**Kick-off: driven roller for carton and tote conveyors**

Our customers build conveyors for cartons, totes and light pallets. They need a driven roller with its toothed-belt pulley built in at one end, so that belts can pass the drive from roller to roller along a row. We expect to sell 10,000 a year. It is a middle-priced product: cost matters, but a roller that stops a line costs the customer more.

**Fixed by the customers' frames**
- The rails stand 260 mm apart. They take still shaft ends, 14 mm round, held by M8 bolts that need at least 15 mm of thread.
- Rollers sit at 104 mm centres. The stocked belts are ISO 13050 H8M, 12 mm wide and 400 mm long. Two run side by side on each roller, at 1:1.

**Targets**
- Carry 200 kg, evenly spread, at up to 1.5 m/s.
- Hand on 8 N m along the row. In a jam all of it can reach one roller's running face, in either direction.
- Give the goods at least 165 mm of plain running face. Nothing may stand more than 3 mm above it, because cartons overhang.
- Withstand loads being pushed sideways across the rollers.
- Weigh under 1.5 kg.
- Work indoors from 0 to 35 °C in carton dust, with no greasing.
- Lead static charge from the running face to the frame.
- Let a fitter renew worn bearings with ordinary workshop tools.

**The maker**
A conveyor-roller specialist. Rollers are ordered in many lengths, so nothing that depends on length may need its own tooling. Assembly is by hand at a bench with a small press.

## Design

**What the belts and rails settle**

The belt fixes the pulley. At 1:1, a 400 mm belt on 104 mm centres leaves 400 − 2 × 104 = 192 mm to wrap one full pulley, which is 24 teeth at 8 mm pitch. The pitch circle is 61.1 mm and the tooth tips come at 59.75 mm. Flanges of 64 mm stand 2.1 mm above the tips.

That chooses the tube. On a 50 mm tube the flanges would stand 7 mm above the running face, and 3 mm is allowed. A stock 60 mm tube brings it down to 2 mm.

I want some margin, so I size for 240 kg (2,350 N), 10 N m, 2 m/s (637 rpm) and −5 to +40 °C. 10 N m on the pitch radius is a pull of about 330 N. I take 400 N for both strands.

**Where the drive-end bearing goes**

The shaft stands still, so the tube and pulley turn on bearings. A separate pulley on its own bearing would need a third bearing and one more torque joint, besides the one into the tube. I make the whole drive head one piece instead: nose, flanges, teeth, collar and a spigot that goes into the tube.

The head's bearing could sit under the middle of the teeth. It would then be 25.5 mm outside the tube, and its share of the load, about 980 N, would put 25 N m on the spigot joint. Inside the tube it would leave the belts far overhung. I put it between, under the inner flange, 15.5 mm from the middle of the teeth and 10 mm from the tube's mouth. The goods then bend the joint with 1,060 N × 10 mm = 10.6 N m. The spigot is 40 mm long to take that. At the idle end the bearing lies at mid-length of its spigot, so there is hardly any moment and 17 mm is enough.

**Shaft and bearings**

The next standard bore that passes over a 14 mm end is 15 mm, so the bearings are 6002, sealed both sides and greased for life. With the load spread along the tube they carry 1,060 N at the drive end and 1,290 N at the idle end, against a static rating of 2,850 N.

Strength doesn't size the shaft; tilt in the bearings does. The rails react with about 1,003 N at the drive end and 1,347 N at the idle end, which gives 46 and 35 N m at the bearings, 188.5 mm apart. A plain 15 mm shaft would tilt about 21 minutes of arc even at 200 kg, and these bearings should stay under about 10. With 20 mm between the bearings, ML/2EI gives 40,300 × 188.5 / (2 × 206,000 × 7,854) = 0.0023 rad, or 8 minutes, at 240 kg. The narrower journals and the belt pull bring my estimate to 9.9, with the ends taken as free to pivot. Bolted ends should do better.

The highest stress is in the 15 mm journal at the drive end. Weight and belt pull together give 48 N m on 331 mm³, or 146 MPa. Cold-drawn free-cutting steel yields well above 300 MPa, and since the shaft doesn't turn, the load doesn't reverse with every revolution. It does pulse with every carton, and the idle end's cover groove, over the M8 thread, carries about 121 MPa before its notch is counted. Fatigue there is still to be worked out. The 20 mm middle is bar as bought. Only the ends are turned, drilled and tapped.

**Getting torque into a thin tube**

The head is glass-filled polyamide, moulded. At 10,000 a year a mould is worth having, and cutting teeth, flanges and seats one by one isn't. The spigot is 56.7 mm in a 56.5 mm bored seat, which centres it. Plastic relaxes, though, so I don't trust the press fit with torque. A cross pin would break the running face. Instead eight keys on the spigot enter blind keyways milled inside the tube, 0.8 mm deep. 10 N m at 28.5 mm radius is 350 N on about 54 mm² of flank, or 6.5 MPa.

The keyways need wall. The 2 mm tube is bored to a 1.75 mm wall, and a little over 0.9 mm remains outside each keyway. A 1.5 mm tube bored in the same way would keep less than 0.5 mm. A 3 mm tube skimmed as lightly would add about 250 g and use up the whole margin under 1.5 kg.

**Moulding teeth without taper**

Teeth drawn along the axis would need draft, and the belts would then bear on one edge. Four jaws form them sideways instead, true over the 29 mm between the flanges, which leaves 5 mm for the play of two 12 mm belts. The price is that 16 of the 48 flanks would hook the jaws, so I ease those above the root. In either direction 8 of the 12 teeth in mesh still bear on true flanks.

The idle housing is plain polyamide. In both mouldings twelve ribs tie the bearing hub to the outer wall, and the pockets open toward the inside of the tube.

**Holding it together endwise**

Each bearing enters its seat from outside and meets a shoulder. A retaining ring on the shaft stands outside each bearing. A sideways push therefore presses tube, moulding, bearing and ring together and never pulls a press fit apart. With friction of 0.3 the push is about 705 N on 16 mm² of groove wall, or 44 MPa.

At the drive end the bearing is 34 mm deep in the head, too far for easy work with pliers. A 26 mm steel spacer brings that ring out to the same depth as the other, 6.8 mm inside the moulding's face. The shaft's shoulders stand 1 mm clear of the bearings, so only the rings locate the body, with 0.4 mm of play.

**Dust and static**

A still polypropylene cover snaps on each shaft end. Its skirt dips into a groove in the turning piece with 0.5 to 0.7 mm of radial gap. Behind this labyrinth are the bearing's own seals. The shaft stands out past the covers, 4 mm at the drive end and 10.5 mm at the idle end, so the rails never squeeze them.

Both end pieces insulate the tube. A small stainless spring in a cross hole of the idle housing bridges it to the bearing's outer ring, through a 2.5 mm stainless ball. The spring's rate is about 0.8 N/mm, and 2.3 mm of compression gives 1.8 N. Spring and ball turn with everything that they touch, so nothing rubs.

The ball is there for bearing renewal. A bare spring would stand about 2 mm into the empty seat and catch the new bearing. The hole narrows to 2.2 mm at the seat and stops the ball with only 0.36 mm in the bearing's way. The bearing's edge then meets it on a 45° slope, since (1.25 − 0.36) / 1.25 is cos 45°, and lifts it against less than 2 N. A housing of conductive, carbon-filled polyamide would need neither spring nor ball, but it is dearer and more brittle, and this housing has two press fits to hold.

**Assembly**

1. Press the bearings into the head and the idle housing, and drop in the ball and then the spring.
2. Press the head into the tube, keys in keyways, and feed the shaft in from the open end.
3. Press in the idle housing, with a blade holding the spring down until it is inside the tube.
4. Add the spacer, both retaining rings and both covers.

**Check against the brief**

- Frame: met. 260 mm long, 14 mm ends, M8 thread 18 mm deep.
- Belts: met for size and tooth count. Running on the eased flanks is to be tested. Handing on 8 N m pulls 262 N on one 12 mm belt, which has to be checked against its maker's rating.
- 200 kg: met for the steel shaft's and the bearings' static load; the shaft's fatigue isn't shown yet. Creep of the plastic hubs is to be tested. Bearing tilt is close to its limit at 240 kg and is to be measured.
- 1.5 m/s: met for the bearings' speed, 477 rpm where sealed 6002s allow over 10,000. Their life at 200 kg is (5,600 / 1,077)³ = 141 million turns, or about 4,900 hours at full load; customers have yet to say what they need. Run-out is to be tested.
- 8 N m into the running face, both ways: to be tested. The pressure on the keys is low even at 10 N m, but their rounded flanks also wedge the spigot inward.
- Running face: met, 187 mm. Flanges stand 2 mm above it, and the backs of the belts up to about 2.5 mm.
- Sideways push: to be tested. The ring groove has ample margin, but 705 N of thrust is a quarter of the bearing's static rating, about as much as this light series should take.
- Mass: met, 1.27 kg.
- Temperature: the fits stay tight by estimate at −5 °C; to be tested, and at 35 °C too, where the bearing seats are loosest.
- Dust and greasing: no greasing needed; dust life to be tested.
- Static: the path is there; its resistance is to be measured.
- Bearing renewal: met. Covers and rings come off, and the shaft drives each bearing out at its own end. The moulding's face must rest on the vice meanwhile, or its spigot may give first. At the idle end the new bearing lifts the antistatic ball as it goes in.
- Length: met. Only the tube and shaft change, and both are cut from stock.
- Cost: not costed.

Some weak spots stay open. With every size at its limit, the end play runs from nothing to 1.2 mm; if customers can't take that, the spacers must be graded by length. The idle housing's press fit could fall to about 0.03 mm in the cold, and drying or creep could use that up, so its spigot needs more interference or a closer tolerance. Worn teeth mean a new head, which has yet to be put to the customers.

design.py (build123d, millimetres) builds the pieces and their assembly, and ends with product, the parts list, where each made piece names the folder of its shop programs. Its other words: bodies: what moves as one, the first standing still; joins: how the copies of a body hold; joints: a tree, each at 0 in the pose drawn; flexible: thin and springy; order: each copy with the way it comes from, and how far; show: about six seconds of the product at work; stands: false if it is held, hung or bolted down; mounted: what a wall, door or bench holds; part_of: the larger machine; carries: the load of its use; yearly: how many are made in a year; spec: the ratings, loads, sizes and flows of such a product; turn: leaves its place by turning; tolerances: datums, sizes and fits that matter, by piece.

FILE: design.py
"""Driven conveyor roller, 60 mm, with a toothed-belt head. Each piece is built about its own z axis."""
from math import cos, pi, radians, sin, tan

from build123d import *


# Mouldings
DRAFT, FINE_DRAFT = 1, 0.5
WALL = 2.5
RIBS, RIB_T, POCKET_R = 12, 1.4, 0.8
LEAD_IN = 0.5

# Edges: rounded on mouldings, broken on steel
EDGE_R, BREAK = 0.4, 0.2

# Ball bearing 6002-2RS C3 (ISO 15), and the hubs for it; the stiffer, glass-filled pulley takes the lighter fit
BEARING_BORE, BEARING_D, BEARING_W = 15, 32, 9
INNER_RING_D, SEAL_BORE, BEARING_CHAMFER = 20.4, 21, 0.3
PULLEY_SEAT_D, PULLEY_SEAT_Z = 31.85, 34  # between the belts and the tube
IDLE_SEAT_D, IDLE_SEAT_Z = 31.8, 8
THROAT_D, SHOULDER_D, HUB_D = 32.7, 28, 37.5
PULLEY_SHOULDER_Z, IDLE_SHOULDER_Z = PULLEY_SEAT_Z + BEARING_W, IDLE_SEAT_Z + BEARING_W

# End cover, and the labyrinth groove in which its skirt runs; the idle end has the same
COVER_D, COVER_RISE, COVER_R = 38, 0.7, 1.5
BOSS_D, BOSS_H = 23, 2.5
COVER_PROUD = 3
COVER_WALL, SKIRT_T, COVER_L, COVER_GRIP = 1.5, 1.2, 8, 0.1
RUN_GAP, FACE_GAP = 0.5, 1
BEAD_H, BEAD_W, BEAD_PLAY = 0.3, 1.6, 0.2  # ramped both ways, so that the cover pulls off again

# Pulley for ISO 13050 H8M belts: the whole drive head in one moulding
TEETH, BELT_PITCH, PITCH_LINE = 24, 8, 1.37
TIP_D = TEETH * BELT_PITCH / pi - PITCH_LINE
GROOVE_DEPTH, GROOVE_R, FLANK_ANGLE, TIP_R = 3.4, 2.65, 11, 0.75
ROOT_D = TIP_D - 2 * GROOVE_DEPTH
FIRST_GROOVE = 180 / TEETH
JAWS = 4  # the teeth leave the mould sideways, so they have no taper
NOSE_D, NOSE_L = 46, 6
FLANGE_D, FLANGE_T = 64, 2.5
FLANGE_FLARE = 0.2  # draft of the flanges' faces
TEETH_W = 29
NECK_D, NECK_L = 56, 1.5
COLLAR_L, COLLAR_R = 7, 1.5
RIM_BORE = 47.5
TEETH_Z = NOSE_L + FLANGE_T
INNER_FLANGE_Z = TEETH_Z + TEETH_W
NECK_Z = INNER_FLANGE_Z + FLANGE_T
COLLAR_Z = NECK_Z + NECK_L
HEAD_L = COLLAR_Z + COLLAR_L

# Tube, and the parallel spigots that are pressed into it
TUBE_D, TUBE_L = 60, 187
RIM_L, RIM_R = 4, 1
TUBE_WALL, TUBE_SEAT_D, TUBE_CHAMFER = 2, 56.5, 0.3
TUBE_BORE = TUBE_D - 2 * TUBE_WALL
SPIGOT_D, SPIGOT_BORE, SPIGOT_TAPER_L = TUBE_SEAT_D + 0.2, 51.2, 2
PULLEY_SPIGOT_L, IDLE_SPIGOT_L = 40, 17
TUBE_SEATS_L = (PULLEY_SPIGOT_L, IDLE_SPIGOT_L)

# Keys on the pulley's spigot, in blind keyways inside the tube's wall
KEYS, KEY_PLAY = 8, 0.1
KEYWAY_W, KEYWAY_L, KEYWAY_DEPTH, KEYWAY_R = 6, 11, 0.8, 2.1
KEYWAY_CENTRE, FIRST_KEY = TUBE_SEAT_D / 2 + KEYWAY_DEPTH - KEYWAY_R, 180 / KEYS

# Antistatic spring, from the tube to a ball on the idle bearing's outer ring
SPRING_D, SPRING_WIRE, SPRING_COILS, SPRING_FREE_L, SPRING_HOLE = 3, 0.4, 16, 12.7, 3.3
BALL_D, BALL_MOUTH, BALL_LIP = 2.5, 2.2, 0.4  # the hole's narrow mouth holds the ball back when the bearing is out
BALL_Y = (BEARING_D + BALL_D) / 2
SPRING_Y = BALL_Y + ((BALL_D / 2) ** 2 - (SPRING_D / 2 - SPRING_WIRE) ** 2) ** 0.5  # the end coil sits on the ball
SPRING_L, SPRING_Z = TUBE_SEAT_D / 2 - SPRING_Y, IDLE_SEAT_Z + BEARING_W / 2

# Shaft: ends 14, tapped ISO M8 for the bolts of the roller frame
SHAFT_L, END_D, STAND_OUT, SHAFT_CHAMFER = 260, 14, 4, 0.3
THREAD_D, THREAD_PITCH, COUNTERSINK_D = 8, 1.25, 9
BAR_D, JOURNAL_D, SHOULDER_R = 20, BEARING_BORE, 0.6
THREAD_L, TAP_DRILL, DRILL_L, DRILL_POINT = 18, 6.8, 22, 140
END_PLAY, SHOULDER_GAP = 0.4, 1  # the retaining rings locate the body, each one way; the shoulders stand clear
COVER_BEAD_Z, COVER_GROOVE_D, COVER_GROOVE_W = 6, END_D - 2 * BEAD_H - BEAD_PLAY, BEAD_W + 2 * BEAD_PLAY
COVER_CREST_Z = COVER_BEAD_Z - BEAD_W / 2 + BEAD_H
SPACER_D, SPACER_WALL = 18, 1.2
SPACER_L = PULLEY_SEAT_Z - IDLE_SEAT_Z  # brings the drive end's ring within reach of pliers

# Retaining ring DIN 471 15 x 1, and its groove
RING_T, RING_W, RING_GAP, EAR_D, EAR_HOLE = 1, 2.2, 1.5, 3.6, 1.7
RING_GROOVE_D, RING_GROOVE_W = 14.3, 1.1

# Places along the shaft, from its drive end
PULLEY_X = STAND_OUT + COVER_PROUD
TUBE_X = PULLEY_X + HEAD_L
IDLE_X = TUBE_X + TUBE_L + RIM_L
BEARINGS_X = (PULLEY_X + PULLEY_SEAT_Z, IDLE_X - IDLE_SHOULDER_Z)
SHOULDERS_X = (BEARINGS_X[0] + BEARING_W + SHOULDER_GAP, BEARINGS_X[1] - SHOULDER_GAP)
SPACER_X = BEARINGS_X[0] - SPACER_L
RINGS_X = (SPACER_X - END_PLAY / 2 - RING_T, IDLE_X - IDLE_SEAT_Z + END_PLAY / 2 + RING_T)
COVERS_X = (STAND_OUT, IDLE_X + COVER_PROUD)
STEPS_X = (COVERS_X[0] + COVER_L, COVERS_X[1] - COVER_L)
COVER_GROOVES_X = (COVERS_X[0] + COVER_BEAD_Z, COVERS_X[1] - COVER_BEAD_Z)
AXIS_Z = FLANGE_D / 2

ON_BASE = (Align.CENTER, Align.CENTER, Align.MIN)


def taper(length, draft=DRAFT):
    """What the draft takes off a diameter over a length."""
    return 2 * length * tan(radians(draft))


def section(*corners):
    """Half section to revolve. A corner is (diameter, z), or (diameter, z, radius) if it is rounded."""
    with BuildSketch(Plane.XZ) as half:
        Polygon(*[(d / 2, z) for d, z, *_ in corners], align=None)
        for d, z, radius in (corner for corner in corners if len(corner) == 3):
            fillet(half.vertices().sort_by_distance((d / 2, z))[0], radius)
    return half.sketch


def ribs(top, floor, outer_d, first):
    """Drafted radial ribs from the hub outward"""
    root = RIB_T + taper(top - floor, FINE_DRAFT)
    with BuildPart() as rib:
        with BuildSketch(Plane.YZ.offset((HUB_D - WALL) / 2)):
            Polygon((-RIB_T / 2, top), (RIB_T / 2, top), (root / 2, floor), (-root / 2, floor), align=None)
        extrude(amount=(outer_d - HUB_D + WALL) / 2, dir=(1, 0, 0))
    return [place * rib.part for place in PolarLocations(0, RIBS, first)]


def bearing_bore(seat_d, seat_z):
    """Throat, lead-in, seat and shoulder, moulded to size. The seat is tight over the outer ring's whole width"""
    shoulder_z, flare = seat_z + BEARING_W, taper(BEARING_W / 2, FINE_DRAFT)
    return section((0, 0), (THROAT_D, 0), (BEARING_D, seat_z - LEAD_IN), (seat_d + flare, seat_z), (seat_d - flare, shoulder_z),
                   (SHOULDER_D, shoulder_z), (SHOULDER_D + taper(WALL), shoulder_z + WALL), (0, shoulder_z + WALL))


def labyrinth():
    """Recess for the cover, with a groove that its skirt dips into"""
    lip_z = BOSS_H + COVER_RISE + COVER_WALL - COVER_PROUD + FACE_GAP
    floor_z = COVER_L - COVER_PROUD + FACE_GAP
    mouth_d, lip_d = COVER_D + 2 * RUN_GAP, COVER_D - 2 * (SKIRT_T + RUN_GAP)
    return section((0, 0), (mouth_d + taper(floor_z), 0), (mouth_d, floor_z, EDGE_R), (lip_d, floor_z, EDGE_R),
                   (lip_d - taper(floor_z - lip_z), lip_z), (0, lip_z))


def spigot(start, length):
    """Outer corners of a spigot with its lead-in taper"""
    return [(SPIGOT_D, start), (SPIGOT_D, start + length - SPIGOT_TAPER_L), (SPIGOT_D - 2 * LEAD_IN, start + length)]


def keys(start, play):
    """The keyways or, less their play, the keys"""
    with BuildPart() as bars:
        with BuildSketch(Plane.XY.offset(start)):
            with PolarLocations(KEYWAY_CENTRE, KEYS, FIRST_KEY):
                SlotOverall(KEYWAY_W - 2 * play, 2 * (KEYWAY_R - play), rotation=90)
        extrude(amount=KEYWAY_L)
    return bars.part


def groove(slant):
    """An H8M groove at a slant to its jaw's draw. A flank that would hook the jaw is eased above the root"""
    with BuildSketch() as outline:
        Circle(GROOVE_R)
        corners = []
        for side in (-1, 1):
            flank = radians(max(FLANK_ANGLE, FINE_DRAFT - side * slant))
            x, y = -GROOVE_R * sin(flank), GROOVE_R * cos(flank)
            corners += [(GROOVE_R, side * (y + (GROOVE_R - x) * tan(flank))), (x, side * y)][::side]
        Polygon(*corners, align=None)
    return Rot(Z=slant) * Pos(ROOT_D / 2 + GROOVE_R) * outline.sketch


def tooth_outline():
    """The teeth, the same over their whole width."""
    grooves = [groove(FIRST_GROOVE + k * 360 / TEETH - 180 / JAWS) for k in range(TEETH // JAWS)]
    with BuildSketch(Plane.XY.offset(TEETH_Z)) as teeth:
        Circle(TIP_D / 2)
        with PolarLocations(0, JAWS):
            add(grooves, mode=Mode.SUBTRACT)
        fillet(teeth.vertices().group_by(lambda corner: round(Vector(corner).length, 2))[-1], TIP_R)
        Circle((ROOT_D - LEAD_IN) / 2, mode=Mode.SUBTRACT)
    return teeth.sketch


def make_pulley():
    hub_l, end = PULLEY_SHOULDER_Z + WALL, HEAD_L + PULLEY_SPIGOT_L
    rim_d, key_end = ROOT_D - BREAK, HEAD_L + KEYWAY_L - LEAD_IN
    with BuildPart() as ramped_keys:
        add(keys(HEAD_L, KEY_PLAY))
        revolve(section((TUBE_BORE, HEAD_L), (TUBE_D, HEAD_L), (TUBE_D, key_end - TUBE_WALL), (TUBE_BORE, key_end)),
                Axis.Z, mode=Mode.INTERSECT)
    with BuildPart() as pulley:
        # Nose, both flanges, neck, collar and spigot in one; cored from the back round the hub
        revolve(section((0, 0), (NOSE_D - taper(NOSE_L), 0, EDGE_R), (NOSE_D, NOSE_L, EDGE_R), (FLANGE_D, NOSE_L, EDGE_R),
                        (FLANGE_D, TEETH_Z, EDGE_R), (rim_d, TEETH_Z + FLANGE_FLARE), (rim_d, INNER_FLANGE_Z - FLANGE_FLARE),
                        (FLANGE_D, INNER_FLANGE_Z, EDGE_R), (FLANGE_D, NECK_Z, EDGE_R), (NECK_D, NECK_Z + FLANGE_FLARE, EDGE_R),
                        (NECK_D, COLLAR_Z, EDGE_R), (TUBE_D, COLLAR_Z, COLLAR_R), (TUBE_D, HEAD_L), *spigot(HEAD_L, PULLEY_SPIGOT_L),
                        (SPIGOT_BORE + taper(end - COLLAR_Z, FINE_DRAFT), end), (SPIGOT_BORE, COLLAR_Z),
                        (RIM_BORE + taper(PULLEY_SEAT_Z - TEETH_Z), PULLEY_SEAT_Z), (RIM_BORE, TEETH_Z, POCKET_R),
                        (HUB_D + taper(hub_l - TEETH_Z, FINE_DRAFT), TEETH_Z, POCKET_R), (HUB_D, hub_l), (0, hub_l)), Axis.Z)
        extrude(tooth_outline(), TEETH_W)
        add(ribs(hub_l, TEETH_Z, ROOT_D - 2 * LEAD_IN, FIRST_GROOVE))
        add(ramped_keys.part)
        revolve(bearing_bore(PULLEY_SEAT_D, PULLEY_SEAT_Z), Axis.Z, mode=Mode.SUBTRACT)
        revolve(labyrinth(), Axis.Z, mode=Mode.SUBTRACT)
    return pulley.part


def make_idle_housing():
    recess_d, hub_l, end = COVER_D + 2 * (RUN_GAP + WALL), IDLE_SHOULDER_Z + WALL, RIM_L + IDLE_SPIGOT_L
    with BuildPart() as housing:
        # Pockets round the hub and the cover's recess, open toward the inside of the tube
        revolve(section((0, 0), (TUBE_D - taper(RIM_L), 0, RIM_R), (TUBE_D, RIM_L), *spigot(RIM_L, IDLE_SPIGOT_L),
                        (SPIGOT_BORE + taper(end - WALL), end), (SPIGOT_BORE, WALL, POCKET_R),
                        (recess_d, WALL, POCKET_R), (recess_d - taper(IDLE_SEAT_Z - WALL), IDLE_SEAT_Z, POCKET_R),
                        (HUB_D + taper(hub_l - IDLE_SEAT_Z), IDLE_SEAT_Z, POCKET_R), (HUB_D, hub_l), (0, hub_l)), Axis.Z)
        add(ribs(hub_l, WALL, TUBE_SEAT_D - WALL, 180 / RIBS))
        revolve(bearing_bore(IDLE_SEAT_D, IDLE_SEAT_Z), Axis.Z, mode=Mode.SUBTRACT)
        revolve(labyrinth(), Axis.Z, mode=Mode.SUBTRACT)
        # The spring's hole through spigot and hub, narrowed at the bearing's seat to stop the ball
        for d, start in ((BALL_MOUTH, 0), (SPRING_HOLE, IDLE_SEAT_D / 2 + BALL_LIP)):
            with BuildSketch(Plane.XZ.offset(-start)):
                with Locations((0, SPRING_Z)):
                    Circle(d / 2)
            extrude(amount=-TUBE_D, mode=Mode.SUBTRACT)
    return housing.part


def make_cover():
    bore, bead_d, hub_d = END_D, END_D - 2 * BEAD_H, END_D + 2 * COVER_WALL
    hollow_d, skirt_bore = BOSS_D - 2 * COVER_WALL, COVER_D - 2 * SKIRT_T
    edge_z = BOSS_H + COVER_RISE
    skirt_taper = taper(COVER_L - edge_z)
    with BuildPart() as cover:
        revolve(section((bore, 0), (BOSS_D - taper(BOSS_H), 0, EDGE_R), (BOSS_D, BOSS_H, EDGE_R),
                        (COVER_D - skirt_taper, edge_z, COVER_R), (COVER_D, COVER_L),
                        (skirt_bore + skirt_taper, COVER_L), (skirt_bore, edge_z + COVER_WALL, EDGE_R),
                        (hollow_d + taper(BOSS_H), BOSS_H + COVER_WALL, COVER_R), (hollow_d, COVER_WALL, EDGE_R),
                        (hub_d, COVER_WALL, EDGE_R), (hub_d - taper(COVER_L), COVER_L),
                        (bore + BEAD_PLAY, COVER_L), (bead_d, COVER_CREST_Z),
                        (bore - COVER_GRIP, COVER_CREST_Z - BEAD_H)), Axis.Z)
    return cover.part


def tube_seat(length):
    """Corners of a plain bored seat in the tube, with its lead-in"""
    return [(TUBE_SEAT_D + 2 * TUBE_CHAMFER, 0), (TUBE_SEAT_D, LEAD_IN), (TUBE_SEAT_D, length), (TUBE_BORE, length + LEAD_IN)]


def make_tube():
    with BuildPart() as tube:
        Cylinder(TUBE_D / 2, TUBE_L, align=ON_BASE)
        chamfer(tube.edges().filter_by(GeomType.CIRCLE), BREAK)
        Hole(TUBE_BORE / 2)
        for end, length in zip((Location(), Location((0, 0, TUBE_L), (180, 0, 0))), TUBE_SEATS_L):
            revolve(end * section((0, 0), *tube_seat(length), (0, length + LEAD_IN)), Axis.Z, mode=Mode.SUBTRACT)
        add(keys(0, play=0), mode=Mode.SUBTRACT)
    return tube.part


def make_shaft():
    with BuildPart() as tapped_hole:
        point = TAP_DRILL / 2 / tan(radians(DRILL_POINT / 2))
        revolve(section((0, 0), (COUNTERSINK_D, 0), (THREAD_D, (COUNTERSINK_D - THREAD_D) / 2), (THREAD_D, THREAD_L),
                        (TAP_DRILL, THREAD_L), (TAP_DRILL, DRILL_L), (0, DRILL_L + point)), Axis.Z)
    with BuildPart() as shaft:
        Cylinder(END_D / 2, SHAFT_L, align=ON_BASE)
        chamfer(shaft.edges().filter_by(GeomType.CIRCLE), SHAFT_CHAMFER)
        # Journals: their steps stop the covers; between them the full bar keeps the bearings square
        for d, (start, end) in ((JOURNAL_D, STEPS_X), (BAR_D, SHOULDERS_X)):
            with Locations((0, 0, start)):
                Cylinder(d / 2, end - start, align=ON_BASE)
            chamfer(shaft.edges().filter_by(GeomType.CIRCLE).sort_by(SortBy.RADIUS)[-2:], BREAK)
        fillet([edge for edge in shaft.edges().filter_by(GeomType.CIRCLE)
                if round(edge.arc_center.Z, 1) in SHOULDERS_X and edge.radius < SPACER_D / 2], SHOULDER_R)
        # Grooves for the retaining rings and the covers' beads
        grooves = [(RING_GROOVE_D, z, RING_GROOVE_W) for z in (RINGS_X[0], RINGS_X[1] - RING_GROOVE_W)]
        grooves += [(COVER_GROOVE_D, z - COVER_GROOVE_W / 2, COVER_GROOVE_W) for z in COVER_GROOVES_X]
        for d, z, width in grooves:
            revolve(section((d, z), (BAR_D, z), (BAR_D, z + width), (d, z + width)), Axis.Z, mode=Mode.SUBTRACT)
        with Locations(Location(), Location((0, 0, SHAFT_L), (180, 0, 0))):
            add(tapped_hole.part, mode=Mode.SUBTRACT)
    return shaft.part


def make_spacer():
    with BuildPart() as spacer:
        Cylinder(SPACER_D / 2, SPACER_L, align=ON_BASE)
        Hole(SPACER_D / 2 - SPACER_WALL)
    return spacer.part


def make_spring():
    with BuildPart() as spring:
        Cylinder(SPRING_D / 2, SPRING_L, align=ON_BASE)
        Hole(SPRING_D / 2 - SPRING_WIRE)
    return spring.part


def make_ball():
    with BuildPart() as ball:
        Sphere(BALL_D / 2)
    return ball.part


def make_inner_ring():
    with BuildPart() as ring:
        Cylinder(INNER_RING_D / 2, BEARING_W, align=ON_BASE)
        Hole(BEARING_BORE / 2)
        chamfer(ring.edges().filter_by(GeomType.CIRCLE).sort_by(SortBy.RADIUS)[:2], BEARING_CHAMFER)
    return ring.part


def make_outer_ring():
    with BuildPart() as ring:  # balls, cage and seals are drawn in one with it
        Cylinder(BEARING_D / 2, BEARING_W, align=ON_BASE)
        chamfer(ring.edges().filter_by(GeomType.CIRCLE), BEARING_CHAMFER)
        Hole(SEAL_BORE / 2)
    return ring.part


def make_retaining_ring():
    ears = [((RING_GROOVE_D + EAR_D) / 2 - LEAD_IN, side * (RING_GAP + EAR_D) / 2) for side in (1, -1)]
    with BuildPart() as ring:
        with BuildSketch():
            Circle(RING_GROOVE_D / 2 + RING_W)
            Rectangle(RING_GROOVE_D, RING_GAP + EAR_D, align=(Align.MIN, Align.CENTER), mode=Mode.SUBTRACT)
            with Locations(*ears):
                Circle(EAR_D / 2)
                Circle(EAR_HOLE / 2, mode=Mode.SUBTRACT)
            Circle(RING_GROOVE_D / 2, mode=Mode.SUBTRACT)
        extrude(amount=RING_T)
    return ring.part


def on_axis(x, way=1):
    """A piece's place on the roller's axis, with its z along +x or -x."""
    return Location((x, 0, AXIS_Z), (0, 90 * way, 0))


if __name__ == "__main__":
    cover, ring = make_cover(), make_retaining_ring()
    inner_ring, outer_ring = make_inner_ring(), make_outer_ring()
    assembly = Compound(children=[
        on_axis(0) * make_shaft(),  # Shaft-1
        on_axis(TUBE_X) * make_tube(),  # Tube-1
        on_axis(PULLEY_X) * make_pulley(),  # Pulley-1
        on_axis(IDLE_X, -1) * make_idle_housing(),  # Idle housing-1
        Location((IDLE_X - SPRING_Z, SPRING_Y, AXIS_Z), (-90, 0, 0)) * make_spring(),  # Antistatic spring-1
        Location((IDLE_X - SPRING_Z, BALL_Y, AXIS_Z)) * make_ball(),  # Antistatic ball-1
        on_axis(SPACER_X) * make_spacer(),  # Spacer-1
        *[on_axis(x) * inner_ring for x in BEARINGS_X],  # Bearing inner ring
        *[on_axis(x) * outer_ring for x in BEARINGS_X],  # Bearing outer ring
        on_axis(RINGS_X[0]) * ring,  # Retaining ring-1
        on_axis(RINGS_X[1], -1) * ring,  # Retaining ring-2
        on_axis(COVERS_X[0]) * cover,  # End cover-1
        on_axis(COVERS_X[1], -1) * cover,  # End cover-2
    ])

DRIVE_END, IDLE_END = [-1, 0, 0], [1, 0, 0]
END_FACE_R = (TUBE_D - TUBE_WALL) / 2
RATED_N, BELT_PULL_N = 2350, 400  # 240 kg, static and evenly spread; both strands of a belt at 10 N m

product = {
    "name": "Driven conveyor roller with toothed-belt pulley",
    "yearly": 10000,
    "pieces": {
        "Shaft": {"folder": "shaft", "material": "free-cutting steel 11SMnPb30", "finish": "steel"},
        "Tube": {"folder": "tube", "material": "mild steel S235", "finish": "zinc steel"},
        "Pulley": {"folder": "pulley", "material": "PA6-GF30", "finish": "black plastic"},
        "Idle housing": {"folder": "idle_housing", "material": "PA6", "finish": "#4466dd plastic"},
        "End cover": {"folder": "end_cover", "material": "PP", "finish": "black plastic"},
        "Spacer": {"folder": "spacer", "material": "mild steel S235", "finish": "steel"},
        "Antistatic spring": {"folder": "antistatic_spring", "material": "stainless steel 304", "finish": "stainless steel"},
        "Antistatic ball": {"bought": "ball 2.5 mm", "material": "stainless steel 304", "finish": "stainless steel"},
        "Bearing inner ring": {"bought": "BEARING 6002"},  # ordered as 2RS C3: sealed on both sides, greased for life
        "Bearing outer ring": {"bought": "BEARING 6002"},
        "Retaining ring": {"bought": "circlip DIN 471 15 x 1", "material": "spring steel", "finish": "blackened steel",
                           "grams": 0.7, "flexible": True},
    },
    "bodies": {
        "shaft": ["Shaft-1"],
        "roller": ["Tube-1", "Pulley-1", "Idle housing-1", "Antistatic spring-1", "Antistatic ball-1",
                   "Bearing outer ring-1", "Bearing outer ring-2"],
    },
    "joins": [
        ["Pulley-1", "Tube-1", "press"],  # its keys drive; the retaining rings keep all four press fits from drawing apart
        ["Idle housing-1", "Tube-1", "press"],
        ["Bearing outer ring-1", "Pulley-1", "press"],
        ["Bearing outer ring-2", "Idle housing-1", "press"],
        ["Retaining ring-1", "Shaft-1", "snap"],  # both are opened with pliers and let into their grooves
        ["Retaining ring-2", "Shaft-1", "snap"],
        ["End cover-1", "Shaft-1", "snap"],
        ["End cover-2", "Shaft-1", "snap"],
    ],
    "joints": [{"name": "turn", "type": "hinge", "on": "shaft", "moves": "roller", "at": [TUBE_X, 0, AXIS_Z], "axis": [1, 0, 0]}],
    "order": [
        {"group": "head", "steps": [
            {"put": ["Pulley-1"]},
            {"put": ["Bearing inner ring-1", "Bearing outer ring-1"], "from": DRIVE_END, "travel": 50}]},
        {"group": "idle end", "steps": [
            {"put": ["Idle housing-1"]},
            {"put": ["Bearing inner ring-2", "Bearing outer ring-2"], "from": IDLE_END, "travel": 25},
            {"put": ["Antistatic ball-1"], "from": [0, 1, 0], "travel": 20},
            {"put": ["Antistatic spring-1"], "from": [0, 1, 0], "travel": 20}]},
        {"put": ["Tube-1"]},
        {"put": ["@head"], "from": DRIVE_END, "travel": 50},
        {"put": ["Shaft-1"], "from": IDLE_END, "travel": SHAFT_L},
        {"put": ["@idle end"], "from": IDLE_END, "travel": 45},  # a blade holds the spring down until it is in the tube
        {"put": ["Spacer-1"], "from": DRIVE_END, "travel": 50},
        {"put": ["Retaining ring-1"], "from": DRIVE_END, "travel": 25},
        {"put": ["Retaining ring-2"], "from": IDLE_END, "travel": 25},
        {"put": ["End cover-1"], "from": DRIVE_END, "travel": 25},
        {"put": ["End cover-2"], "from": IDLE_END, "travel": 25},
    ],
    "show": [{"move": {"turn": 360}, "seconds": 6, "steady": True}],
    "stands": False,
    "mounted": ["Shaft-1"],  # by two M8 bolts with lock washers, which belong to the frame, as do belts and guard
    "part_of": "roller conveyor",
    "carries": [{"on": ["Tube-1"], "newtons": RATED_N}],
    "tolerances": {  # the fits, and the chain that sets the end play; mouldings are gauged conditioned
        "Shaft": {"general": "ISO 2768-mK", "features": [  # the inner rings stand still, so they take a sliding seat
            *[{"at": [JOURNAL_D / 2, 0, x + BEARING_W / 2], "size": "h6", "ra": 0.8} for x in BEARINGS_X],
            *[{"at": [(RING_GROOVE_D + JOURNAL_D) / 4, 0, x], "place": 0.05} for x in RINGS_X],
            *[{"at": [(JOURNAL_D + BAR_D) / 4, 0, x], "place": 0.1} for x in SHOULDERS_X]]},
        "Tube": {"general": "ISO 2768-mK", "datums": [[0, END_FACE_R, 0]], "features": [
            *[{"at": [0, TUBE_SEAT_D / 2, z], "size": "H8"} for z in (PULLEY_SPIGOT_L / 2, TUBE_L - IDLE_SPIGOT_L / 2)],
            {"at": [0, END_FACE_R, TUBE_L], "place": 0.1}]},
        "Pulley": {"datums": [[0, END_FACE_R, HEAD_L]], "features": [
            {"at": [0, SPIGOT_D / 2, HEAD_L + PULLEY_SPIGOT_L / 2], "size": [-0.03, 0.23]},
            {"at": [PULLEY_SEAT_D / 2, 0, PULLEY_SEAT_Z + BEARING_W / 2], "size": [-0.09, 0.08]},
            {"at": [SHOULDER_D / 2 + 1, 0, PULLEY_SHOULDER_Z], "place": 0.08}]},
        "Idle housing": {"datums": [[0, END_FACE_R, RIM_L]], "features": [
            {"at": [0, -SPIGOT_D / 2, RIM_L + IDLE_SPIGOT_L / 2], "size": [0, 0.26]},
            {"at": [IDLE_SEAT_D / 2, 0, IDLE_SEAT_Z + BEARING_W / 2], "size": [-0.09, 0.08]},
            {"at": [SHOULDER_D / 2 + 1, 0, IDLE_SHOULDER_Z], "place": 0.07}]},
        "Spacer": {"general": "ISO 2768-mK", "datums": [[(SPACER_D - SPACER_WALL) / 2, 0, 0]],
                   "features": [{"at": [(SPACER_D - SPACER_WALL) / 2, 0, SPACER_L], "place": 0.05}]},
    },
    "spec": {
        "size": [SHAFT_L, FLANGE_D, FLANGE_D],
        "grams": 1270,
        "rpm": 637,
        "celsius": [-5, 40],
        "mates": [["Shaft-1", "M8", [0, 0, AXIS_Z], DRIVE_END], ["Shaft-1", "M8", [SHAFT_L, 0, AXIS_Z], IDLE_END],
                  ["Pulley-1", "timing pulley 8M"]],
        "loads": [{"on": "Pulley-1", "newtons": BELT_PULL_N, "way": [0, 1, 0]}, {"joint": "turn", "newton_metres": 10}],
    },
}
